**Background**

Home gym owners and small training studios want a full squat rack but need the floor back afterwards. We want a wall-mounted squat rack with a pull-up bar and two height-adjustable barbell cups that folds flat against the wall. We expect to sell 3,000 a year.

**Goals**

- Hold a barbell at heights from 550 to 1,500 mm, weighing up to 4,450 N on the two cups. Racking it pushes up to 500 N forwards or backwards.
- Carry a 1,500 N person on the pull-up bar, at least 1.9 m above the floor, with a 28 to 36 mm grip.
- One person folds and unfolds it without tools, with nothing to remove but the barbell. Hand force: 60 N at most.
- It stays folded by itself. Once locked, it withstands a 300 N outward pull, such as a child's.
- Works cost: 280 euros at most.

**Constraints**

- Folded, with the cups off: within 120 mm of the wall, under a 3.05 m ceiling.
- In use: barbell at least 500 mm from the wall; nothing beyond 800 mm.
- Total mass: 65 kg at most.
- Wall: timber studs at 406.4 or 609.6 mm centres.
- Barbell: 28 to 29 mm shaft, 1,310 mm between collars. Its knurling must not rub on steel.
- Customers' existing attachments must fit. They suit 76.2 mm square uprights with holes for 25.4 mm pins at 50.8 mm pitch, and for 5/8 inch bolts.
- Garage use: 0 to 40 °C, damp air, 10,000 folds.
- Two people install it with hand tools.

The designer's answer:

**1. Loads to design for**

The cups carry 4,450 N (1,000 lb) the pair, so 2,225 N each, and the pull-up bar 1,500 N. The barbell's weight should go straight down to the floor. The wall then sees the 500 N racking push, a smaller pull because the barbell sits in front of the uprights, and whatever the folding gear adds.

**2. Lift the frame, keep it upright**

Side frames that swing inwards like gates need no ceiling height, but the pull-up bar would have to come off at every fold. A rigid frame on one hinge line would leave its 2.29 m uprights sticking out from the wall. I choose two equal arms a side. Wall, arms and upright form a parallelogram, so the uprights stay plumb while the frame swings up and back. The pull-up bar ties both sides together.

**3. Arm length**

The barbell sits 116 mm further from the wall than the arm's reach, so 500 mm needs arms of at least 385 mm. The cup lips must stay within 800 mm, which allows 589 mm. I take 489 mm. The frame rises 462 mm, and its top goes from 2,291 to 2,753 mm.

**4. Stop before the arms line up**

If the arms reached vertical, arms and uprights would lie in one line, and the two arms of a side could turn opposite ways. Four 35 mm rubber buffers meet the 6 mm wall brackets 4.6° earlier. The uprights' front faces are then 6 + 35 + 76.2 = 117 mm from the wall. Buffers of 19 mm would save 16 mm of depth, but the gap between folded upright and bracket could then trap fingers, which need 25 mm. At the outer wall screws, whose heads stand 8.4 mm proud, 35 − 8.4 = 26.6 mm is left.

Each arm is cranked by 38.1 mm. Without the crank, the wall pivot's bolt would run into the folded upright.

**5. Help the lift without floating the frame**

Unaided, lifting with the cups on takes about 216 N m / 0.488 m = 443 N. A counterweight giving the help I want would weigh 36 kg and break the mass limit. I use four 600 N gas springs, one an arm.

- Down: each pushes 738 N on a 57.9 mm lever. The four give 171 N m, against an estimated 188 N m of weight without cups and 216 N m with them. With the cups on, the frame stays on the floor. Bare, it has only 17 N m in hand on an estimate, so it needs the catch called for below.
- Folded: 4 × 606 N × 22.5 mm = 55 N m, against about 17 N m of weight. The frame stays up by itself.

The springs keep 21 mm of stroke in hand when shortest and 3 mm when folded. Oil slows their last 15 mm.

**6. Pivots that keep paint off steel**

Each arm turns on a flanged acetal bush over a 25 mm steel spacer, with an acetal thrust washer on the other side. The M16 bolt clamps the spacer, not the arm, which keeps 0.8 mm of end play before coating. At the uprights a second, 73.2 mm spacer passes the outer wall and bears on the inner one, so the bolt can't crush the tube.

**7. Uprights**

The attachments fix the 76.2 mm square and the hole pattern. Holes are drilled at 26 and 17 mm to leave room for paint. The wall is 3 mm; 4 mm would add about 9 kg and take the rack to 68 kg. Twenty-four cup holes put the barbell at 498 to 1,667 mm.

**8. Cups**

A 25 mm pin passes both tube walls. A steel wrap round the outer side and back of the tube stops the pin sliding out. The user turns the cup a quarter turn to free it.

The worst load is a barbell set down against the lip, 86 mm in front of the tube. The pin's 19.7 mm spigot then sees 2,225 × 80 / 751 = 237 N/mm², ignoring its fillet weld. That calls for S355 steel. The seat slopes back 3°, so the barbell rolls against the upright face of the cup. HDPE liners cover both faces. A third lies on the lip and hooks over its top edge, where a badly placed barbell would otherwise rub its knurling on steel. The hook keeps it from turning, so one screw holds it.

**9. Pull-up bar**

The bar is 31.75 × 3 mm tube in line with the uprights, so its load goes down them. With no help from its ends it sees 1,500 × 1,055 / 4 / 1,783 = 222 N/mm². S235 would have almost nothing left, so it is S355.

**10. Wall and lock**

Each bracket spans both sides and has five slots: four suit 406.4 mm studs, and the outer two with the middle one suit 609.6 mm. The springs pry the bracket on its lower edge. With that edge 30 mm below the screws, each outer one would take an estimated 1.6 kN, so a tab under it reaches 15 mm further down: 1.6 × 30 / 45 = 1.1 kN.

A 12 mm pin through a lower arm and its upright locks the folded frame. The folded arm leans 4.6°, which puts the upright's hole 12 mm off the arm's middle line, so the arm has a slot 33 mm long across it.

**Making 3,000 a year to a price**

Cost rules out tubular arms with welded-in bearing housings: that is 24,000 housings a year.

- Arms, brackets, bar plates, cradles, wraps and stud plates: laser-cut plate, bent where needed. One arm fits all four places, and one wrap fits both cups.
- Uprights: sawn stock tube, drilled in a jig, the same tube left and right.
- Spacers parted from drawn tube; cup pins turned from bar; lock pins bent from rod.
- Liners milled from sheet; bushes injection moulded.
- Frame, arm, bracket and cup steel powder coated; spacers, stud plates and lock pin zinc plated.
- Bought: gas springs, buffers, weld studs, feet, thrust washers, clips and fasteners.

**Putting it up**

1. In the works: weld the bar, cups and buffer studs, then coat. Fit feet, buffers and liners.
2. Screw both brackets to the studs.
3. Bolt on the arms with bushes, spacers and washers, cranks inward.
4. Push the long spacers into the uprights, join the uprights and bar by the lower bar bolts, stand the frame in place and bolt it to the arms.
5. Two people raise the frame and pin it.
6. Fit each spring at full length with its stud plate hung on one screw. A spanner turns the plate home with 12 N m, and the second screw goes in.
7. Unpin, try the fold and hang the cups.

**Check against the brief**

- Barbell load: met by calculation at 4,450 N static, with 237 N/mm² in the spigot against 345 for S355 bar of that thickness. Dropping a barbell into the cups is to be tested.
- Racking push: a backward push lifts the frame with 500 × tan 3° = 26 N, against 91 N holding it down with the cups on. Met backwards. The stronger springs called for below would leave 29 N, and nothing at 40 °C, so their catch must take this push too. Forwards it isn't shown: the push, the barbell's overhang and the springs all pull on the wall screws. Their joint load must be worked out, and the screws tested.
- Barbell heights: met, 498 to 1,667 mm.
- Pull-up bar: met, 222 N/mm² against 355 at 1,500 N, 31.75 mm grip, 2,183 mm high. Swinging on it and the bending of its end plates are to be tested.
- **Hand force: missed.** Lifting starts at 91 N with cups and 34 N without; pulling the frame off the wall takes about 78 N. Friction adds an estimated 30 N and 15 N. The cups alone weigh 58 N, so springs that met 60 N with them would push the bare frame up. A self-closing catch must hold it down, so that the springs can give 202 N m: (216 − 202) / 0.488 + 30 = 59 N. That is 1 N to spare on an estimate, so the friction must be measured first. Their ends must be placed anew to ease the pull off the wall.
- One person, no tools, only the barbell removed: missed, as a locked frame needs its pin out first. The latch that replaces it must open by hand and stay on the rack.
- Stays folded: met, 55 against 17 N m.
- 300 N pull when locked: the springs' surplus of 38 N m helps, so the pin takes (300 × 488 − 38,000) / 152.4 = 711 N. On a 47.6 mm lever that is 200 N/mm² against 355, so met for the pin; the whole frame is to be tested.
- Folded depth: met, 117 mm with cups off. Left on, they reach 251 mm. The lock pin's handle hangs down by its own weight; turned outward it would reach 129 mm.
- Ceiling: met, 2,753 mm. Ordinary 2.4 m rooms are ruled out, which is the price of lifting the frame.
- Distance from the wall: met, barbell at 604 mm, lips at 700 mm.
- Mass: met, 59 kg.
- Studs: met.
- Attachments: missed at four side holes of each upright, met elsewhere. Three hold the pivots and the bar, and the bar's end plate covers the fourth. The buyer must say whether any attachment needs them.
- Barbell width: met at the uprights, 1,271 mm over the pivot bolt heads. The arms behind them are 1,317 mm wide, so room for large weight plates at the lowest cup holes is to be tested.
- Knurling: met. Liners cover the seat, the back and the lip, over its top edge.
- Temperature: staying down isn't certain even at the nominal charge. At 40 °C the springs give 183 N m, too near the estimated 188. If they are also charged 7% high, only friction holds the bare frame down until it has its catch. At 0 °C lifting takes about 115 N before friction, or 57 N with the stronger springs. At 40 °C those give 216 N m, so pressing the bare frame down takes (216 − 188) / 0.488 = 57 N before friction too.
- Damp and 10,000 folds: to be tested.
- Two-person installation: to be tested.
- Cost: not costed. Shared parts, plate arms and stock tube serve it.

Trade-offs, of which I accept all but the loose lock pin:

- The lock pin is loose and can be lost or forgotten. A self-closing latch must replace it and take the whole 300 N pull.
- The wrap is unlined and can mark the upright's paint.
- Spring prying puts an estimated 1.1 kN on each outer wall screw, against about 2.1 kN allowed in a spruce stud, so installation must hit the studs squarely. The stronger springs would make it 1.3 kN.

**Still to do**

None of these changes is in the model that follows, and all hold up its release.

1. Draw the catch and the latch.
2. Measure the friction and work out the springs, then the wall screws' load, the mass and cost.
3. Ask the buyer whether any attachment needs the four side holes, and whether 57 + 30 = 87 N will do, for lifting at 0 °C and for pressing the bare frame down at 40 °C, and up to (216 × 1.07 − 188) / 0.488 + 30 = 118 N where the springs are also charged 7% off.

design.py (build123d, millimetres) builds the pieces and their assembly, and ends with product, the parts list, where each made piece names the folder of its shop programs.

FILE: design.py
"""Wall-mounted squat rack that folds up on four arms, helped by gas springs."""
from math import acos, atan2, cos, degrees, radians, sin, sqrt, tan

from build123d import *


INCH = 25.4
ON, UNDER = (Align.CENTER, Align.CENTER, Align.MIN), (Align.CENTER, Align.CENTER, Align.MAX)

# Uprights: 3 x 3 inch tube; heights from the tube's lower end
TUBE, TUBE_R, TUBE_L = 3 * INCH, 6, 90 * INCH
TUBE_WALL = 3
CENTRES = 45 * INCH
CUP_HOLE, BOLT_HOLE = 26, 17  # once coated, they take 1 inch and 5/8 inch rack fittings
CUP_ROW = [k * INCH for k in range(25, 72, 2)]
FRONT_ROW = [k * INCH for k in (*range(3, 22, 3), *range(74, 90, 3))]
SIDE_ROW = [k * INCH for k in (*range(7, 68, 6), *range(70, 89, 3))]
PIVOTS = SIDE_ROW[2], SIDE_ROW[-1]
SIDE_PITCH = SIDE_ROW[1] - SIDE_ROW[0]
FOOT_H = 5
FOOT_DEEP, RIB_PITCH = 20, 4

# Stops when stowed: two rubber buffers on the back of each upright, clear of the cups; each meets a wall bracket
BUFFERS = (0, 13), (20, 1769)  # outward and up
BUFFER_D, BUFFER_H, BUFFER_PLATE, BUFFER_THREAD = 25, 35, 2, 9  # so high that fingers have room behind the upright
WELD_STUD_L, WELD_FLANGE, WELD_NECK = 8, (7.5, 1), 2  # ISO 13918 M6

# Plate for the arms, brackets, bar plates and wraps
PLATE, BEND_R, STRAP_W = 6, 8, 60

# Arms
ARM_L, ARM_SLOPE = 19.25 * INCH, 3
CRANK, CRANK_ANGLE = 1.5 * INCH, 50
CRANK_AT = 41  # keeps the pivot hole outside the brake's die
LOCK_SLOT = 33, 23  # across the arm and along it: the stowed arm leans from the upright

# Pivots: each bolt clamps a short steel spacer, on which the arm turns between its bush's flange and a thrust washer.
# The spacer stands on the ear, or on a washer outside the tube, so the tube's size has no share in the end play.
# A long spacer under that washer passes the tube's outer wall and bears on the inner one, so the tube isn't crushed.
BOLT_D = 16
WASHER_D, WASHER_BORE, WASHER_T = 44.5, 17.5, 3  # 5/8 inch USS washer
SPACER_D, SPACER_HOLE, SPACER_CHAMFER = 25, 25.5, 0.5
ARM_HOLE, BUSH_D, BUSH_BORE = 29.2, 29, 25.25  # the bush is snug in the coated hole
BUSH_FLANGE, BUSH_SHANK, PLAY = 1.6, 5.6, 0.8
THRUST_D, THRUST_BORE, THRUST_T = 44, 26, 1.5  # ISO 6525 thrust washer
JOURNAL = BUSH_FLANGE + PLATE + THRUST_T + PLAY
SPACER_ROW = [*PIVOTS, PIVOTS[1] - SIDE_PITCH]

# Wall brackets
STAND_OFF = 40
ANCHOR, LOBE_R = Vector(24, -53), 11
STUD_PITCH, WALL_SLOT = 16 * INCH, (28, 11)  # wall studs at 16 inch centres; the middle slot is for 24 inch
LAG_X = [k * STUD_PITCH for k in (-1.5, -0.5, 0.5, 1.5)]
LAG_WASHER_D, LAG_WASHER_BORE, LAG_WASHER_T = INCH, 11, 2  # 3/8 inch USS washer
LAG_D, LAG_L = 3 / 8 * INCH, 4 * INCH  # the outer ones hold the springs' prying, 1.1 kN each
WALL_TAB = 74, 15  # width and drop, under each outer screw: a longer lever against the prying, clear of the bend

# The swing ends on the buffers, short of the linkage's dead centre
STOWED = degrees(acos((PLATE + BUFFER_H + TUBE / 2 - STAND_OFF) / ARM_L))
FOLD = STOWED - ARM_SLOPE

# Gas springs: 8/18 with M8 studs, charged to order; the force is at full length, and 1.3 times that pushed right in.
SPRING_L, SPRING_STROKE, SPRING_N = 265, 90, 600
DAMPED_STROKE, DAMPED_SPEED = 15, 20  # the last mm of extension, and mm a second there
SPRING_SPARE = 3  # stroke left when stowed
SPRING_D, SPRING_BODY, ROD_D, SOCKET_L = 18, 132, 8, 20
BALL_D, BALL_RISE, STUD_D, STUD_HOLE = 10, 11, 8, 8.5
TUBE_STUD_L, ROD_STUD_L = 7.5, 16.5
ANCHOR_STOWED = ANCHOR.rotate(Axis.Z, -STOWED)  # as seen from the raised arm
SPRING_AT = ANCHOR_STOWED.X + sqrt((SPRING_L - SPRING_SPARE)**2 - ANCHOR_STOWED.Y**2)  # the stud on the arm, from the wall pivot

# Stud plates: tapped for the ball stud, and so thick that it stands level with the ear's.
# Hung on one screw, a plate swings the stud out to the spring's full length; a spanner on the stud turns it home with 12 N m.
STUD_PLATE, STUD_PLATE_R, STUD_PLATE_T = (34, 59), 12, PLAY / 2 + BUSH_FLANGE + PLATE
SCREW_D, SCREW_HOLE, SCREW_PITCH = 6, 6.6, 40
PLATE_SCREW_L, LINER_SCREW_L = 25, 16

# Pull-up bar
BAR_D, BAR_DROP = 1.25 * INCH, 57  # drop: below the upper pivot
BAR_WALL, VENT_D = 3, 8
BAR_L = CENTRES - TUBE - 2 * PLATE
BAR_PLATE, CORNER_R = (200, 64), 4

# J-cups: the origin is on the pin's axis, in the upright's front face
RATING = 4450  # newtons on the pair
CUP_AT = CUP_ROW[16]
CUP_W, CUP_T, CUP_R, CUP_TOP, CUP_DROP = 70, 10, 12, 38, 170
SEAT_L, LIP_L, LIP_ANGLE = 86, 38, 42  # on the plate's middle line
SEAT_SLOPE = 3  # the barbell rolls back against the liner
HEEL = (CUP_R + CUP_T / 2) * tan(radians(45 + SEAT_SLOPE / 2))  # from the middle line's corner to each end of that bend
WRAP_H, WRAP_DROP, WRAP_GAP = 64, 87, 2  # in the lowest hole it stays above the arm
CUP_SWING = 108  # until the wrap's edge meets the tube
WRAP_FRONT = 27  # reach of the front leg past the pin
PIN_D, PIN_L, PIN_CHAMFER, SPIGOT_HOLE, SPIGOT_L = 25, 92, 2, 20, 6
SPIGOT_D = SPIGOT_HOLE - 0.3
LINER_W, LINER_T = 66, 8
BACK_LINER_L, BACK_SCREWS = 190, (22, -60)
SEAT_LINER_L, SEAT_SCREWS = 62, (16, -16)
LIP_LINER_L, LIP_OVER, LIP_SCREWS = 31, 2, (16,)  # down the lip from its top edge; the hook stands 2 past the outer face
SINK_D, SINK = 2.24 * SCREW_D, 1  # ISO 10642 M6 head, sunk below the liner's face

# Storage lock pin, for a lower arm's slot and the side hole behind it
LOCK_D, LOCK_L, LOCK_GRIP, LOCK_R, LOCK_ANGLE, LOCK_CHAMFER = 12, 145, 40, 25, 60, 1.5
CLIP_WIRE, CLIP_HOLE, CLIP_AT = 3.2, 3.7, 10

# Places across the rack, from its middle
X_IN, X_OUT = (CENTRES - TUBE) / 2, (CENTRES + TUBE) / 2
X_HEAD = X_OUT + WASHER_T + JOURNAL  # outer end of an upright's spacer
X_ARM = X_HEAD - THRUST_T - PLAY / 2 + CRANK  # outer face of the arm
X_EAR = X_ARM + PLAY / 2 + BUSH_FLANGE + PLATE  # outer face of the ear
# Places toward the wall, and above the floor
Y_PIVOT = ARM_L * cos(radians(ARM_SLOPE))
Y_WALL = Y_PIVOT + STAND_OFF
ARM_RISE = ARM_L * sin(radians(ARM_SLOPE))
Z_LOW, Z_TOP = (FOOT_H + z for z in PIVOTS)
# Places in a cup: the middle of the face that each liner lies on
Y_CRADLE = -PLATE - CUP_T / 2
BACK_PAD = Location((0, -PLATE - CUP_T, CUP_TOP - BACK_LINER_L / 2), (90, 0, 0))
SEAT_PAD = Location((0, Y_CRADLE, -CUP_DROP), (-SEAT_SLOPE, 0, 0)) * Pos(0, -HEEL - SEAT_LINER_L / 2, CUP_T / 2)
# For the lip, the top edge of its inner face
LIP_PAD = (Location((0, Y_CRADLE, -CUP_DROP), (-SEAT_SLOPE, 0, 0)) * Pos(0, -SEAT_L, 0)
           * Rot(X=SEAT_SLOPE - LIP_ANGLE) * Pos(0, -LIP_L, CUP_T / 2))
LINER_SCREWS = [pad * Pos(0, y) for pad, row in ((BACK_PAD, BACK_SCREWS), (SEAT_PAD, SEAT_SCREWS), (LIP_PAD, LIP_SCREWS)) for y in row]


def polar(length, angle):
    return Vector(length, 0).rotate(Axis.Z, angle)


# Middle lines of the bent plates
ARM_LINE = [(-STRAP_W / 2, -PLATE / 2), (ARM_L - CRANK_AT - CRANK / tan(radians(CRANK_ANGLE)), -PLATE / 2),
            (ARM_L - CRANK_AT, -PLATE / 2 - CRANK), (ARM_L + STRAP_W / 2, -PLATE / 2 - CRANK)]
BRACKET_LINE = [(PLATE / 2 - X_EAR, -STAND_OFF), (PLATE / 2 - X_EAR, -PLATE / 2),
                (X_EAR - PLATE / 2, -PLATE / 2), (X_EAR - PLATE / 2, -STAND_OFF)]
TOE = Vector(Y_CRADLE, -CUP_DROP) + polar(SEAT_L, 180 - SEAT_SLOPE)
CRADLE_LINE = [(Y_CRADLE, CUP_TOP), (Y_CRADLE, -CUP_DROP), TOE, TOE + polar(LIP_L, 180 - LIP_ANGLE)]
WRAP_X, WRAP_Y = TUBE / 2 + WRAP_GAP + PLATE / 2, TUBE + WRAP_GAP + PLATE / 2
WRAP_LINE = [(-WRAP_FRONT, -PLATE / 2), (WRAP_X, -PLATE / 2), (WRAP_X, WRAP_Y), (-TUBE / 2, WRAP_Y)]


def bent_section(line, thickness=PLATE, radius=BEND_R):
    """A bent plate seen on edge."""
    with BuildSketch() as section:
        for side in (Side.LEFT, Side.RIGHT):
            with BuildLine():
                FilletPolyline(*line, radius=radius + thickness / 2)
                offset(amount=thickness / 2, side=side)
            make_face()
    return section.sketch


def tube_outline(inset):
    with BuildSketch() as outline:
        RectangleRounded(TUBE - 2 * inset, TUBE - 2 * inset, max(TUBE_R - inset, 1))
    return outline.sketch


def ear_outline():
    """A bracket's ear about its pivot, x toward the wall: a round end that runs out into the spring's lobe."""
    lobe = Vector(-ANCHOR.X, ANCHOR.Y)
    spread = degrees(acos((STRAP_W / 2 - LOBE_R) / lobe.length))
    front, back = (lobe.normalized().rotate(Axis.Z, angle) for angle in (-spread, spread))
    with BuildSketch() as ear:
        Circle(STRAP_W / 2)
        split(bisect_by=Plane.YZ, keep=Keep.BOTTOM)
        Polygon((0, 0), front * STRAP_W / 2, lobe + front * LOBE_R, lobe + back * LOBE_R, back * STRAP_W / 2, align=None)
        with Locations(lobe):
            Circle(LOBE_R)
            Circle(STUD_HOLE / 2, mode=Mode.SUBTRACT)
    return ear.sketch


def arm_outline(centres):
    """An arm seen from the side, from its wall pivot."""
    with BuildSketch() as outline:
        with Locations((centres / 2, 0)):
            SlotCenterToCenter(centres, STRAP_W)
        with Locations((0, 0), (centres, 0)):
            Circle(ARM_HOLE / 2, mode=Mode.SUBTRACT)
        with Locations((ARM_L - SIDE_PITCH, 0)):
            SlotOverall(*LOCK_SLOT, rotation=90, mode=Mode.SUBTRACT)
        with Locations((SPRING_AT, 0)), GridLocations(0, SCREW_PITCH, 1, 2):
            Circle(SCREW_HOLE / 2, mode=Mode.SUBTRACT)
    return outline.sketch


def corners(part, thickness):
    """The edges through the plate at its two cut ends."""
    ends = part.faces().filter_by(GeomType.PLANE).sort_by(SortBy.AREA)[:2]
    return [edge for edge in ends.edges() if abs(edge.length - thickness) < 0.01]


def make_upright():
    with BuildPart() as post:
        with BuildSketch():
            add(tube_outline(0))
            add(tube_outline(TUBE_WALL), mode=Mode.SUBTRACT)
        extrude(amount=TUBE_L)
        for plane, row, d in ((Plane.XZ, CUP_ROW, CUP_HOLE), (Plane.XZ, FRONT_ROW, BOLT_HOLE), (Plane.YZ, SIDE_ROW, BOLT_HOLE)):
            with BuildSketch(plane), Locations([(0, z) for z in row]):
                Circle(d / 2)
            extrude(amount=TUBE, both=True, mode=Mode.SUBTRACT)
        with BuildSketch(Plane.YZ), Locations([(0, z) for z in SPACER_ROW]):
            Circle(SPACER_HOLE / 2)
        extrude(amount=TUBE, mode=Mode.SUBTRACT)
    return post.part


def make_wall_bracket():
    with BuildPart() as bracket:
        extrude(bent_section(BRACKET_LINE), STRAP_W / 2, both=True)
        for x in (-X_EAR, X_EAR - PLATE):
            with BuildSketch(Plane.YZ.offset(x)), Locations((-STAND_OFF, 0)):
                add(ear_outline())
            extrude(amount=PLATE)
        with BuildSketch(Plane.YZ), Locations((-STAND_OFF, 0)):
            Circle(BOLT_HOLE / 2)
        extrude(amount=X_EAR, both=True, mode=Mode.SUBTRACT)
        with BuildSketch(Plane.XZ), Locations([(x, -(STRAP_W / 2 + WALL_TAB[1]) / 2) for x in (LAG_X[0], LAG_X[-1])]):
            RectangleRounded(WALL_TAB[0], STRAP_W / 2 + WALL_TAB[1], CORNER_R)
        extrude(amount=PLATE)
        with BuildSketch(Plane.XZ), Locations([(x, 0) for x in (0, *LAG_X)]):
            SlotOverall(*WALL_SLOT)
        extrude(amount=PLATE, mode=Mode.SUBTRACT)
    return bracket.part


def make_arm():
    with BuildPart() as arm:
        with BuildSketch(Plane.XZ):
            add(bent_section(ARM_LINE))
        extrude(amount=STRAP_W, both=True)
        extrude(arm_outline(ARM_L), -CRANK - PLATE, mode=Mode.INTERSECT)
    return arm.part


def make_pivot_bush():
    with BuildPart() as bush:
        with BuildSketch():
            Circle(WASHER_D / 2)
        extrude(amount=BUSH_FLANGE, taper=1)
        with BuildSketch(Plane.XY.offset(BUSH_FLANGE)):
            Circle(BUSH_D / 2)
        extrude(amount=BUSH_SHANK, taper=0.5)
        with BuildSketch(Plane.XY.offset(BUSH_FLANGE + BUSH_SHANK)):
            Circle(BUSH_BORE / 2)
        extrude(amount=-BUSH_FLANGE - BUSH_SHANK, taper=-0.5, mode=Mode.SUBTRACT)
    return bush.part


def spacer(length):
    with BuildPart() as sleeve:
        Cylinder(SPACER_D / 2, length, align=ON)
        chamfer(sleeve.edges().sort_by(Axis.Z)[-1], SPACER_CHAMFER)
        Hole(BOLT_HOLE / 2)
    return sleeve.part


def make_pivot_spacer():
    return spacer(JOURNAL)


def make_tube_spacer():
    return spacer(TUBE - TUBE_WALL)


def make_stud_plate():
    with BuildPart() as plate:
        with BuildSketch():
            RectangleRounded(*STUD_PLATE, STUD_PLATE_R)
        extrude(amount=STUD_PLATE_T)
        Hole(STUD_D / 2)
        with GridLocations(0, SCREW_PITCH, 1, 2):
            Hole(SCREW_HOLE / 2)
    return plate.part


def make_pull_up_bar():
    return ring(BAR_D, BAR_D - 2 * BAR_WALL, BAR_L)


def make_bar_plate():
    with BuildPart() as plate:
        with BuildSketch(), Locations((SIDE_PITCH / 2, 0)):
            RectangleRounded(*BAR_PLATE, CORNER_R)
        extrude(amount=PLATE)
        with Locations((0, 0), (SIDE_PITCH, 0)):
            Hole(BOLT_HOLE / 2)
        with Locations((BAR_DROP, 0)):
            Hole(VENT_D / 2)  # vents the bar for welding
    return plate.part


def make_cup_cradle():
    with BuildPart() as cradle:
        with BuildSketch(Plane.YZ):
            add(bent_section(CRADLE_LINE, CUP_T, CUP_R))
        extrude(amount=CUP_W / 2, both=True)
        fillet(corners(cradle, CUP_T), CORNER_R)
        with BuildSketch(Plane.XZ):
            Circle(SPIGOT_HOLE / 2)
        extrude(amount=PLATE + CUP_T, mode=Mode.SUBTRACT)
        with Locations(LINER_SCREWS):
            Hole(SCREW_D / 2, CUP_T)
    return cradle.part


def make_cup_wrap():
    with BuildPart() as wrap:
        extrude(bent_section(WRAP_LINE), WRAP_H / 2, both=True)
        fillet(corners(wrap, PLATE), CORNER_R)
    return wrap.part


def make_cup_pin():
    with BuildPart() as pin:
        Cylinder(PIN_D / 2, PIN_L, align=UNDER)
        chamfer(pin.edges().sort_by(Axis.Z)[0], PIN_CHAMFER)
        Cylinder(SPIGOT_D / 2, SPIGOT_L, align=ON)
        chamfer(pin.edges().sort_by(Axis.Z)[-1], PIN_CHAMFER)
    return pin.part


def liner(length, screws):
    with BuildPart() as pad:
        with BuildSketch():
            RectangleRounded(LINER_W, length, CORNER_R)
        extrude(amount=LINER_T)
        with Locations([(0, y, LINER_T) for y in screws]):
            CounterSinkHole(SCREW_HOLE / 2, SINK_D / 2 + SINK, counter_sink_angle=90)
    return pad.part


def make_back_liner():
    return liner(BACK_LINER_L, BACK_SCREWS)


def make_seat_liner():
    return liner(SEAT_LINER_L, SEAT_SCREWS)


def make_lip_liner():
    """Lies on the lip's inner face and hooks over its top edge."""
    hook = CUP_T + LIP_OVER
    with BuildPart() as pad:
        with BuildSketch(Plane.YZ.offset(-LINER_W / 2)):
            Polygon((-LINER_T, -hook), (0, -hook), (0, 0), (LIP_LINER_L, 0), (LIP_LINER_L, LINER_T), (-LINER_T, LINER_T), align=None)
        extrude(amount=LINER_W)
        fillet(pad.edges().filter_by(Axis.X).group_by(Axis.Y)[0], CORNER_R)
        with Locations([(0, y, LINER_T) for y in LIP_SCREWS]):
            CounterSinkHole(SCREW_HOLE / 2, SINK_D / 2 + SINK, counter_sink_angle=90)
    return pad.part


def make_lock_pin():
    with BuildPart() as pin:
        with BuildLine():
            Line((0, 0), (LOCK_L, 0))
            bend = JernArc((LOCK_L, 0), (1, 0), LOCK_R, LOCK_ANGLE)
            PolarLine(bend @ 1, LOCK_GRIP, LOCK_ANGLE)
        with BuildSketch(Plane.YZ):
            Circle(LOCK_D / 2)
        sweep()
        chamfer(pin.faces().filter_by(GeomType.PLANE).edges(), LOCK_CHAMFER)
        with Locations(Location((CLIP_AT, 0, 0), (90, 0, 0))):
            Hole(CLIP_HOLE / 2)
    return pin.part


# Bought parts

def ring(d, bore, height):
    with BuildPart() as part:
        Cylinder(d / 2, height, align=ON)
        Hole(bore / 2)
    return part.part


def hexagon(flats, height):
    with BuildPart() as part:
        with BuildSketch():
            RegularPolygon(flats / 2, 6, major_radius=False)
        extrude(amount=height)
        Cone(0.48 * flats + height * sqrt(3), 0.48 * flats, height, align=ON, mode=Mode.INTERSECT)
    return part.part


def make_bolt(length, d=BOLT_D, flats=24, head=10):
    with BuildPart() as bolt:
        add(hexagon(flats, head))
        Cylinder(d / 2, length, align=UNDER)
        chamfer(bolt.edges().sort_by(Axis.Z)[0], 0.6)
    return bolt.part


def make_lag_screw():
    with BuildPart() as screw:
        add(hexagon(1.5 * LAG_D, 6.4))
        Cylinder(LAG_D / 2, LAG_L, align=UNDER)
        chamfer(screw.edges().sort_by(Axis.Z)[0], 3.5)
    return screw.part


def make_nut(d, flats, height, collar=0, flange=0):
    with BuildPart() as nut:
        add(hexagon(flats, height))
        if collar:
            Cylinder(0.46 * flats, height + collar, align=ON)
            fillet(nut.edges().sort_by(Axis.Z)[-1], collar / 2)
        if flange:
            Cylinder(flange / 2, 1.2, align=ON)
        Hole(d / 2)
    return nut.part


def make_plate_screw():
    with BuildPart() as screw:
        Cylinder(5.25, 3.3, align=ON)
        fillet(screw.edges().sort_by(Axis.Z)[-1], 2.7)
        Cylinder(SCREW_D / 2, PLATE_SCREW_L, align=UNDER)
        with BuildSketch(screw.faces().sort_by(Axis.Z)[-1]):
            RegularPolygon(2, 6, major_radius=False)
        extrude(amount=-2.2, mode=Mode.SUBTRACT)
    return screw.part


def make_liner_screw():
    with BuildPart() as screw:
        Cone(SCREW_D / 2, SINK_D / 2, (SINK_D - SCREW_D) / 2, align=UNDER)
        Cylinder(SCREW_D / 2, LINER_SCREW_L, align=UNDER)
        with BuildSketch():
            RegularPolygon(2, 6, major_radius=False)
        extrude(amount=-2.2, mode=Mode.SUBTRACT)
    return screw.part


def make_clip():
    grip, loop = (LOCK_D + CLIP_WIRE) / 2, 2.4 * CLIP_WIRE
    with BuildPart() as clip:
        with BuildLine():
            leg = Line((25, 0), (-25, 0))
            eye = JernArc(leg @ 1, leg % 1, loop, -225)
            jaw = CenterArc((0, 0), grip, 135, -90)
            Spline(eye @ 1, jaw @ 0, tangents=(eye % 1, jaw % 0))
            JernArc(jaw @ 1, jaw % 1, 2 * CLIP_WIRE, 90)
        with BuildSketch(Plane(leg @ 0, z_dir=leg % 0)):
            Circle(CLIP_WIRE / 2)
        sweep()
    return clip.part


def make_foot():
    with BuildPart() as foot:
        extrude(tube_outline(0), -FOOT_H)
        fillet(foot.faces().sort_by(Axis.Z)[0].edges(), 2)
        extrude(tube_outline(TUBE_WALL + 1.2), FOOT_DEEP)
        for z in range(RIB_PITCH, FOOT_DEEP, RIB_PITCH):  # barbs, about 1 proud when free, drawn folded to the bore
            extrude(Pos(Z=z) * tube_outline(TUBE_WALL), 1)
        extrude(tube_outline(TUBE_WALL + 3.2), FOOT_DEEP, mode=Mode.SUBTRACT)
    return foot.part


def make_buffer_stud():
    with BuildPart() as stud:
        Cylinder(SCREW_D / 2, WELD_STUD_L, align=ON)
        chamfer(stud.edges().sort_by(Axis.Z)[-1], 0.6)
        Cylinder(WELD_FLANGE[0] / 2, WELD_FLANGE[1], align=ON)
    return stud.part

def buffer_insert():
    with BuildPart() as insert:
        Cylinder(BUFFER_D / 2 - 1, BUFFER_PLATE, align=ON)
        Cylinder(0.8 * SCREW_D, BUFFER_THREAD + 1, align=ON)
    return insert.part


def make_buffer_nut():
    with BuildPart() as nut:
        add(buffer_insert())
        Cylinder(SCREW_D / 2, BUFFER_THREAD, align=ON, mode=Mode.SUBTRACT)
        Cylinder(WELD_FLANGE[0] / 2 + 0.25, WELD_NECK - 0.5, align=ON, mode=Mode.SUBTRACT)
    return nut.part


def make_buffer():
    with BuildPart() as rubber:
        Cylinder(BUFFER_D / 2, BUFFER_H, align=ON)
        fillet(rubber.edges().sort_by(Axis.Z)[-1], 2)
        add(buffer_insert(), mode=Mode.SUBTRACT)
    return rubber.part


def make_ball_stud(thread):
    with BuildPart() as stud:
        add(hexagon(13, 4))
        Cylinder(STUD_D / 2, thread, align=UNDER)
        Cylinder(0.3 * BALL_D, BALL_RISE, align=ON)
        with Locations((0, 0, BALL_RISE)):
            Sphere(BALL_D / 2)
    return stud.part


def ball_socket():
    with BuildPart() as socket:
        with Locations((0, 0, -0.3 * BALL_D)):
            Cylinder(0.8 * BALL_D, BALL_D, align=ON)
        fillet(socket.edges().sort_by(Axis.Z)[-1], 1.5)
        with Locations(Plane.YZ.offset(SOCKET_L)):
            Cylinder(BALL_D / 2, SOCKET_L - 0.6 * BALL_D, align=UNDER)
        Sphere(BALL_D / 2 + 0.1, mode=Mode.SUBTRACT)
    return socket.part


def make_spring_tube():
    with BuildPart() as tube:
        with Locations(Plane.YZ.offset(SOCKET_L)):
            Cylinder(SPRING_D / 2, SPRING_BODY, align=ON)
        fillet(tube.edges().filter_by(GeomType.CIRCLE), 2)
        with Locations(Plane.YZ.offset(SOCKET_L + SPRING_BODY)):
            Hole(ROD_D / 2 + 0.1, SPRING_BODY - 6)
        add(ball_socket())
    return tube.part


def make_spring_rod():
    with BuildPart() as rod:
        add(ball_socket())
        with Locations(Plane.YZ.offset(SOCKET_L)):
            Cylinder(ROD_D / 2, SPRING_L - SPRING_STROKE - 2 * SOCKET_L - ROD_D, align=ON)
    return rod.part


def across(side, x, y, z, facing=1, slope=0):
    """A place on the right (1) or left (-1): z points outward (facing 1) or inward, x forward and up by slope."""
    ahead = polar(1, slope)
    return Plane((side * x, y, z), (0, -ahead.X, ahead.Y), (side * facing, 0, 0)).location


SIDES = 1, -1
ARMS = [(side, z) for z in (Z_LOW, Z_TOP) for side in SIDES]  # at the uprights
EARS = [(side, z - ARM_RISE) for side, z in ARMS]  # at the wall
SPRING = polar(SPRING_AT, ARM_SLOPE) - ANCHOR  # ball to ball, forward and up
SPRING_SLOPE = degrees(atan2(SPRING.Y, SPRING.X))

if __name__ == "__main__":
    upright, foot, bracket, arm = make_upright(), make_foot(), make_wall_bracket(), make_arm()

    bar_plate, stud_plate, cradle, wrap, cup_pin = make_bar_plate(), make_stud_plate(), make_cup_cradle(), make_cup_wrap(), make_cup_pin()
    back_liner, seat_liner, lip_liner = make_back_liner(), make_seat_liner(), make_lip_liner()
    liner_screw, plate_screw = make_liner_screw(), make_plate_screw()
    bush, thrust_washer = make_pivot_bush(), ring(THRUST_D, THRUST_BORE, THRUST_T)
    pivot_spacer, tube_spacer = make_pivot_spacer(), make_tube_spacer()
    buffer_stud, buffer_nut, buffer = make_buffer_stud(), make_buffer_nut(), make_buffer()
    spring_tube, spring_rod = make_spring_tube(), make_spring_rod()
    tube_stud, rod_stud = make_ball_stud(TUBE_STUD_L), make_ball_stud(ROD_STUD_L)
    wall_bolt, pivot_bolt, top_bolt, bar_bolt = (make_bolt(length) for length in (45, 120, 130, 110))
    lock_nut, plate_nut = make_nut(BOLT_D, 24, 14.8, collar=4.8), make_nut(SCREW_D, 10, 5.2, collar=1.8)
    flange_nut, lag_screw = make_nut(STUD_D, 13, 8, flange=17.9), make_lag_screw()
    washer, lag_washer = ring(WASHER_D, WASHER_BORE, WASHER_T), ring(LAG_WASHER_D, LAG_WASHER_BORE, LAG_WASHER_T)

    arms = [across(side, X_ARM, Y_PIVOT, z, slope=ARM_SLOPE) for side, z in EARS]
    plates = [place * Pos(SPRING_AT, 0) for place in arms]
    plate_screws = [place * Pos(0, way * SCREW_PITCH / 2) for place in plates for way in SIDES]
    anchors = [across(side, X_EAR, Y_PIVOT - ANCHOR.X, z + ANCHOR.Y, slope=SPRING_SLOPE) for side, z in EARS]
    studs = [place * Pos(SPRING.length, 0) * Rot(Z=180) for place in anchors]
    lags = [Location((x, Y_WALL - PLATE, z - ARM_RISE), (90, 0, 0)) for z in (Z_LOW, Z_TOP) for x in LAG_X]
    cups = [Pos(side * CENTRES / 2, -TUBE / 2, FOOT_H + CUP_AT) for side in SIDES]
    buffers = [Location((side * (CENTRES / 2 + x), TUBE / 2, FOOT_H + z), (-90, 0, 0)) for x, z in BUFFERS for side in SIDES]
    # The faces that the ten bolts clamp: 1 to 4 at the wall, 5 to 8 at the uprights' pivots, 9 and 10 under the bar
    heads = ([across(side, X_EAR, Y_PIVOT, z) for side, z in EARS]
             + [across(side, X_HEAD, 0, z) for side, z in ARMS]
             + [across(side, X_OUT, 0, Z_TOP - SIDE_PITCH) for side in SIDES])
    nuts = ([across(side, X_EAR - PLATE - JOURNAL, Y_PIVOT, z, -1) for side, z in EARS]
            + [across(side, X_IN, 0, Z_LOW, -1) for side in SIDES]
            + [across(side, X_IN - PLATE, 0, z, -1) for z in (Z_TOP, Z_TOP - SIDE_PITCH) for side in SIDES])
    # The faces that the eight pivot spacers stand on: the ears, and the washers on the uprights
    seats = [across(side, X_EAR - PLATE, Y_PIVOT, z, -1) for side, z in EARS] + [across(side, X_OUT + WASHER_T, 0, z) for side, z in ARMS]
    laid_by = Location((CENTRES / 2 - 25, 100, LOCK_D / 2), (0, 0, 110))  # the lock pin is out while the rack is down

    assembly = Compound(children=[
        *[Pos(0, Y_WALL, z - ARM_RISE) * bracket for z in (Z_LOW, Z_TOP)],  # Wall bracket
        *[place * lag_washer for place in lags],  # Lag washer
        *[place * Pos(Z=LAG_WASHER_T) * lag_screw for place in lags],  # Lag screw
        *[place * arm for place in arms],  # Arm
        Pos(CENTRES / 2, 0, FOOT_H) * upright,  # Right upright-1
        Pos(-CENTRES / 2, 0, FOOT_H) * Rot(Z=180) * upright,  # Left upright-1
        *[place * buffer_stud for place in buffers],  # Buffer stud
        *[place * buffer_nut for place in buffers],  # Buffer nut
        *[place * buffer for place in buffers],  # Buffer
        *[Pos(side * CENTRES / 2, 0, FOOT_H) * foot for side in SIDES],  # Foot
        *[across(side, X_IN, 0, Z_TOP, -1, -90) * bar_plate for side in SIDES],  # Bar plate
        across(1, BAR_L / 2, 0, Z_TOP - BAR_DROP, -1) * make_pull_up_bar(),  # Pull-up bar-1
        *[across(side, X_OUT, 0, FOOT_H + z, -1) * tube_spacer for z in SPACER_ROW for side in SIDES],  # Tube spacer
        *[place * pivot_spacer for place in seats],  # Pivot spacer
        *[place * Pos(Z=PLAY / 2) * bush for place in seats],  # Pivot bush
        *[place * Pos(Z=JOURNAL - THRUST_T) * thrust_washer for place in seats],  # Thrust washer
        *[place * washer for place in heads + nuts],  # Washer
        *[place * Pos(Z=-WASHER_T) * washer for place in seats[4:]],  # Washer
        *[place * Pos(Z=WASHER_T) * wall_bolt for place in heads[:4]],  # Wall bolt
        *[place * Pos(Z=WASHER_T) * pivot_bolt for place in heads[4:6]],  # Pivot bolt
        *[place * Pos(Z=WASHER_T) * top_bolt for place in heads[6:8]],  # Top bolt
        *[place * Pos(Z=WASHER_T) * bar_bolt for place in heads[8:]],  # Bar bolt
        *[place * Pos(Z=WASHER_T) * lock_nut for place in nuts],  # Lock nut
        *[place * stud_plate for place in plates],  # Stud plate
        *[place * Pos(Z=STUD_PLATE_T) * plate_screw for place in plate_screws],  # Plate screw
        *[place * Pos(Z=-PLATE) * Rot(X=180) * plate_nut for place in plate_screws],  # Plate nut
        *[place * tube_stud for place in studs],  # Tube stud
        *[place * Pos(Z=BALL_RISE) * spring_tube for place in studs],  # Gas spring tube
        *[place * Pos(Z=BALL_RISE) * spring_rod for place in anchors],  # Gas spring rod
        *[place * rod_stud for place in anchors],  # Rod stud
        *[place * Pos(Z=-PLATE) * Rot(X=180) * flange_nut for place in anchors],  # Flange nut
        *[cup * cradle for cup in cups],  # Cup cradle
        *[cup * Pos(Z=-WRAP_DROP) * Rot(Y=turn) * wrap for cup, turn in zip(cups, (0, 180))],  # Cup wrap
        *[cup * Pos(Y=-PLATE) * Rot(X=90) * cup_pin for cup in cups],  # Cup pin
        *[cup * BACK_PAD * back_liner for cup in cups],  # Back liner
        *[cup * SEAT_PAD * seat_liner for cup in cups],  # Seat liner
        *[cup * LIP_PAD * lip_liner for cup in cups],  # Lip liner
        *[cup * place * Pos(Z=LINER_T - SINK) * liner_screw for cup in cups for place in LINER_SCREWS],  # Liner screw
        laid_by * make_lock_pin(),  # Lock pin-1
        laid_by * Plane.YZ.offset(CLIP_AT).location * make_clip(),  # Hairpin clip-1
    ])

    def copies(piece, *numbers):
        return [f"{piece}-{n}" for n in numbers]

    def put(names, way, travel=60):
        return {"put": [names] if isinstance(names, str) else names, "from": way, "travel": travel}

    def bolt_up(bolt, n, side):
        return [put(f"Washer-{n}", [side, 0, 0]), put(bolt, [side, 0, 0], 140),
                put(f"Washer-{n + len(heads)}", [-side, 0, 0]), put(f"Lock nut-{n}", [-side, 0, 0])]

    def thread(male, d, pitch, length, place=Location()):
        return {"male": male, "d": d, "pitch": pitch, "from": place.position, "to": (place * Pos(Z=length)).position}

    def steel(folder, grade="mild steel S235", finish="black paint"):
        return {"folder": folder, "material": grade, "finish": finish}

    LIFT, FRONT, BACK, UP = [-1, 0, 0], [0, -1, 0], [0, 1, 0], [0, 0, 1]
    S355 = "structural steel S355"
    uprights = ["Right upright-1", "Left upright-1"]
    pairs = "Foot", "Bar plate", "Pivot bolt", "Top bolt", "Bar bolt"
    fours = "Buffer stud", "Buffer nut", "Buffer"
    bodies = {"wall": copies("Wall bracket", 1, 2),
              "frame": [*uprights, "Pull-up bar-1", *[f"{piece}-{n}" for piece in pairs for n in (1, 2)],
                        *[f"{piece}-{n}" for piece in fours for n in (1, 2, 3, 4)],
                        *[f"{piece}-{n}" for piece in ("Pivot spacer", "Thrust washer") for n in (5, 6, 7, 8)],
                        *copies("Tube spacer", *range(1, 7)), *copies("Lock nut", *range(5, 11)), *copies("Washer", *range(5, 11), *range(15, 25))]}
    # The frame is moved by hand: its weight keeps it on the floor, and the four springs keep it on the buffers
    joints = [{"name": "fold", "type": "hinge", "on": "wall", "moves": "arm 1", "at": arms[0].position, "axis": LIFT, "range": [0, FOLD],
               "holds_by": "hand"},
              {"name": "frame pivot", "type": "hinge", "on": "arm 1", "moves": "frame", "at": heads[4].position, "axis": LIFT}]
    joins = [["Pull-up bar-1", plate, "weld"] for plate in copies("Bar plate", 1, 2)]  # 3 mm MIG fillets all round; no beads drawn
    joins.append(["Hairpin clip-1", "Lock pin-1", "clamp"])
    loops, hang_arms, fit_springs, build_frame, hang_frame, hang_cups = [], [], [], [], [], []

    bolts = copies("Pivot bolt", 1, 2) + copies("Top bolt", 1, 2)
    for n, (side, z), pivot, stud, anchor, bolt in zip((1, 2, 3, 4), ARMS, arms, studs, anchors, bolts):
        outside, inside = [side, 0, 0], [-side, 0, 0]
        screws, screw_nuts = copies("Plate screw", 2 * n - 1, 2 * n), copies("Plate nut", 2 * n - 1, 2 * n)
        ball = (anchor * Pos(Z=BALL_RISE)).position
        bodies |= {f"arm {n}": [f"Arm-{n}", f"Stud plate-{n}", f"Tube stud-{n}", *copies("Pivot bush", n, n + 4), *screws, *screw_nuts],
                   f"cylinder {n}": [f"Gas spring tube-{n}"], f"rod {n}": [f"Gas spring rod-{n}"]}
        if n > 1:
            joints.append({"name": f"wall pivot {n}", "type": "hinge", "on": "wall", "moves": f"arm {n}", "at": pivot.position, "axis": LIFT})
            loops.append({"between": [f"arm {n}", "frame"], "at": [side * X_HEAD, 0, z], "axis": LIFT})
        joints += [{"name": f"socket {n}", "type": "hinge", "on": f"arm {n}", "moves": f"cylinder {n}",
                    "at": (stud * Pos(Z=BALL_RISE)).position, "axis": LIFT},
                   {"name": f"stroke {n}", "type": "slide", "on": f"cylinder {n}", "moves": f"rod {n}", "at": ball, "axis": stud.x_axis.direction,
                    "range": [SPRING_L - SPRING_STROKE - SPRING.length, SPRING_L - SPRING.length]}]
        loops.append({"between": [f"rod {n}", "wall"], "at": ball, "axis": LIFT})
        hang_arms += [{"group": f"bushed arm {n}", "steps": [
                          {"put": [f"Arm-{n}"]}, put(f"Pivot bush-{n}", outside), put(f"Pivot bush-{n + 4}", inside),
                          put(f"Pivot spacer-{n}", outside), put(f"Thrust washer-{n}", inside)]},
                      put(f"@bushed arm {n}", FRONT, 100), *bolt_up(f"Wall bolt-{n}", n, side)]
        hang_frame += [put(f"Washer-{n + 2 * len(heads)}", FRONT), put(f"Pivot spacer-{n + 4}", outside),
                       put(f"Thrust washer-{n + 4}", outside), *bolt_up(bolt, n + 4, side)]
        fit_springs += [{"group": f"spring {n}", "steps": [
                            {"put": [f"{piece}-{n}" for piece in ("Tube stud", "Gas spring tube", "Gas spring rod", "Rod stud")]},
                            put(f"Stud plate-{n}", inside)]},
                        put(f"@spring {n}", outside), put(f"Flange nut-{n}", inside), put(screws, outside), put(screw_nuts, inside)]

    for n, side, post, cup in zip((1, 2), SIDES, uprights, cups):
        screws = copies("Liner screw", *range(5 * n - 4, 5 * n + 1))
        bodies[f"cup {n}"] = [f"{piece}-{n}" for piece in ("Cup cradle", "Cup wrap", "Cup pin", "Back liner", "Seat liner", "Lip liner")] + screws
        # A quarter turn takes the wrap off the tube; then the cup pulls out
        joints.append({"name": f"cup {n}", "type": "turn-slide", "on": "frame", "moves": f"cup {n}", "at": cup.position, "axis": FRONT,
                       "range": {"turn": sorted([0, CUP_SWING * side]), "slide": [0, PIN_L]}, "comes_out": True, "holds_by": "hand",
                       "after": {f"cup {n}.turn": 90 * side}})  # only the slide waits for the turn
        joins += [[f"Cup pin-{n}", f"Cup cradle-{n}", "weld"],  # MIG plug weld in front, 5 mm fillet behind
                  [f"Cup wrap-{n}", f"Cup cradle-{n}", "weld"],  # 5 mm MIG fillets on the two upright seams
                  *[[post, stud, "weld"] for stud in copies("Buffer stud", n, n + 2)],  # stud welds, before coating
                  [f"Foot-{n}", post, "press"]]
        build_frame += [{"group": f"upright {n}", "steps": [
                            {"put": [post]}, put(copies("Buffer stud", n, n + 2), BACK), put(f"Foot-{n}", [0, 0, -1]),
                            *[put([f"Buffer nut-{k}", f"Buffer-{k}"], BACK) for k in (n, n + 2)]]},
                        put(f"@upright {n}", [side, 0, 0]), put(copies("Tube spacer", n, n + 2, n + 4), [side, 0, 0], 100),
                        *bolt_up(f"Bar bolt-{n}", n + 8, side)]
        hang_cups += [{"group": f"J-cup {n}", "steps": [
                          {"put": [f"Cup cradle-{n}"]}, put(f"Cup pin-{n}", BACK), put(f"Cup wrap-{n}", BACK),
                          put(f"Seat liner-{n}", UP, 220), put(screws[2:4], SEAT_PAD.z_axis.direction, 220),
                          put(f"Back liner-{n}", FRONT), put(screws[:2], FRONT, 140),
                          put(f"Lip liner-{n}", UP), put(screws[4], LIP_PAD.z_axis.direction)]},
                      put(f"@J-cup {n}", FRONT, 120) | {"turn": {"at": cup.position, "axis": FRONT, "angle": 90 * side}}]

    gas_spring = (f"gas spring {ROD_D}/{SPRING_D}, stroke {SPRING_STROKE}, length {SPRING_L}, {SPRING_N} N, ball sockets, "
                  f"last {DAMPED_STROKE} mm oil damped to {DAMPED_SPEED} mm/s")
    bumper = f"rubber stop buffer {BUFFER_D} x {BUFFER_H}, one tapped hole M6, 65 N/mm"
    plated = {"material": "zinc steel", "finish": "zinc steel"}
    product = {
        "name": "Wall-mounted folding squat rack",
        "yearly": 3000,
        "pieces": {
            "Right upright": steel("upright", finish="#d2408c paint"),
            "Left upright": steel("upright", finish="#d2408c paint"),  # the same tube, with its buffer studs on the other face
            "Wall bracket": steel("wall_bracket"),
            "Arm": steel("arm"),
            "Pivot spacer": steel("pivot_spacer", S355, "zinc steel"),
            "Tube spacer": steel("tube_spacer", S355, "zinc steel"),
            "Pull-up bar": steel("pull_up_bar", S355),
            "Bar plate": steel("bar_plate"),
            # The cradle is S355MC, the cold-forming grade that takes its bend radius
            "Cup cradle": steel("cup_cradle", S355) | {"threads": [thread(False, SCREW_D, 1, -CUP_T, place) for place in LINER_SCREWS]},
            "Cup wrap": steel("cup_wrap"),
            "Cup pin": steel("cup_pin", S355),
            "Stud plate": steel("stud_plate", finish="zinc steel") | {"threads": [thread(False, STUD_D, 1.25, STUD_PLATE_T)]},
            "Lock pin": steel("lock_pin", S355, "zinc steel"),
            "Back liner": {"folder": "back_liner", "material": "HDPE", "finish": "black plastic"},
            "Seat liner": {"folder": "seat_liner", "material": "HDPE", "finish": "black plastic"},
            "Lip liner": {"folder": "lip_liner", "material": "HDPE", "finish": "black plastic"},
            "Pivot bush": {"folder": "pivot_bush", "material": "acetal (POM)", "finish": "black plastic"},
            "Thrust washer": {"bought": f"plastic thrust washer {THRUST_BORE} x {THRUST_D} x {THRUST_T}", "material": "acetal (POM)",
                              "finish": "black plastic", "grams": 2},
            "Foot": {"bought": "tube end plug for tube 76.2 x 76.2 x 3", "material": "polyethylene", "finish": "black plastic", "grams": 38},
            "Gas spring tube": {"bought": gas_spring, "material": "mild steel S235", "finish": "black paint", "grams": 96},
            "Gas spring rod": {"bought": gas_spring, "material": "steel C35", "finish": "blackened steel", "grams": 65},
            "Tube stud": {"bought": gas_spring, **plated, "grams": 11, "threads": [thread(True, STUD_D, 1.25, -TUBE_STUD_L)]},  # fitted with thread locker
            "Rod stud": {"bought": gas_spring, **plated, "grams": 16, "threads": [thread(True, STUD_D, 1.25, -ROD_STUD_L)]},
            "Flange nut": {"bought": "serrated flange nut M8, class 8, zinc plated, DIN 6923", **plated, "grams": 8,
                           "threads": [thread(False, STUD_D, 1.25, 8)]},
            "Hairpin clip": {"bought": "R-clip 3.2 mm, for 12 to 16 mm pin, DIN11024, zinc-plated", "material": "spring steel",
                             "finish": "zinc steel", "grams": 9, "flexible": True},
            "Buffer": {"bought": bumper, "material": "rubber", "finish": "black rubber", "grams": 18},
            "Buffer nut": {"bought": bumper, **plated, "grams": 9,  # fitted with thread locker
                           "threads": [thread(False, SCREW_D, 1, BUFFER_THREAD - WELD_NECK, Pos(Z=WELD_NECK))]},
            "Buffer stud": {"bought": f"weld stud M6 x {WELD_STUD_L}, ISO 13918 PT, steel 4.8, copper plated", "material": "mild steel S235",
                            "finish": "copper", "grams": 2, "threads": [thread(True, SCREW_D, 1, WELD_STUD_L - WELD_NECK, Pos(Z=WELD_NECK))]},
            "Wall bolt": {"bought": "ISO4017 M16x45"},
            "Pivot bolt": {"bought": "ISO4017 M16x120"},
            "Top bolt": {"bought": "ISO4017 M16x130"},
            "Bar bolt": {"bought": "ISO4017 M16x110"},
            "Lock nut": {"bought": "ISO7040 M16"},
            "Washer": {"bought": "flat washer 5/8 inch USS, 17.5 x 44.5 x 3", **plated, "grams": 31},
            "Plate screw": {"bought": f"ISO7380 M6x{PLATE_SCREW_L}", "finish": "zinc steel"},
            "Plate nut": {"bought": "ISO7040 M6"},
            "Liner screw": {"bought": f"ISO10642 M6x{LINER_SCREW_L}", "finish": "blackened steel"},  # fitted with thread locker
            "Lag screw": {"bought": "hexagon lag screw 3/8 x 4 inch, ASME B18.2.1", **plated, "grams": 54},
            "Lag washer": {"bought": "flat washer 3/8 inch USS, 11 x 25.4 x 2", **plated, "grams": 6},
        },
        "bodies": bodies, "joins": joins, "joints": joints, "loops": loops,
        "stops": [{"joint": "fold", "at": FOLD, "between": [f"Buffer-{2 * n - 1}", f"Wall bracket-{n}"]}
                  for n in (1, 2)],  # at 0 the feet meet the floor
        "order": [
            {"put": copies("Wall bracket", 1, 2)},
            put(copies("Lag washer", *range(1, 9)), FRONT), put(copies("Lag screw", *range(1, 9)), FRONT, 100),
            *hang_arms,
            {"group": "bar", "steps": [{"put": ["Pull-up bar-1"]}, put("Bar plate-1", [1, 0, 0]), put("Bar plate-2", [-1, 0, 0])]},
            {"group": "front frame", "steps": [{"put": ["@bar"]}, *build_frame]},
            put("@front frame", FRONT, 120),
            *hang_frame,  # on free arms
            *fit_springs,  # each at full length, once two people have raised the frame and put in the lock pin
            *hang_cups,
            put("Lock pin-1", UP), put("Hairpin clip-1", -laid_by.y_axis.direction),
        ],
        "show": [{"move": {"fold": FOLD}, "seconds": 2}, {"move": {"fold": 0}, "seconds": 2},
                 {"move": {"cup 1.turn": 90}, "seconds": 0.6}, {"move": {"cup 1.slide": PIN_L}, "seconds": 0.5},
                 {"move": {"cup 1.slide": 0}, "seconds": 0.5}, {"move": {"cup 1.turn": 0}, "seconds": 0.6}],
        "carries": [{"on": copies("Seat liner", 1, 2), "newtons": RATING}, {"on": ["Pull-up bar-1"], "newtons": 1500}],
        "stands": False,  # it is screwed to the wall, and also stands on its feet
        "mounted": [*copies("Wall bracket", 1, 2), *copies("Lag screw", *range(1, 9))],
        "beside": ["Lock pin-1", "Hairpin clip-1"],
        "spec": {"size": [None, None, FOOT_H + TUBE_L], "grams": 59000,
                 "loads": [{"on": "Cup cradle-1", "newtons": RATING / 2, "way": [0, 0, -1], "at": (cups[0] * SEAT_PAD).position}]},
    }
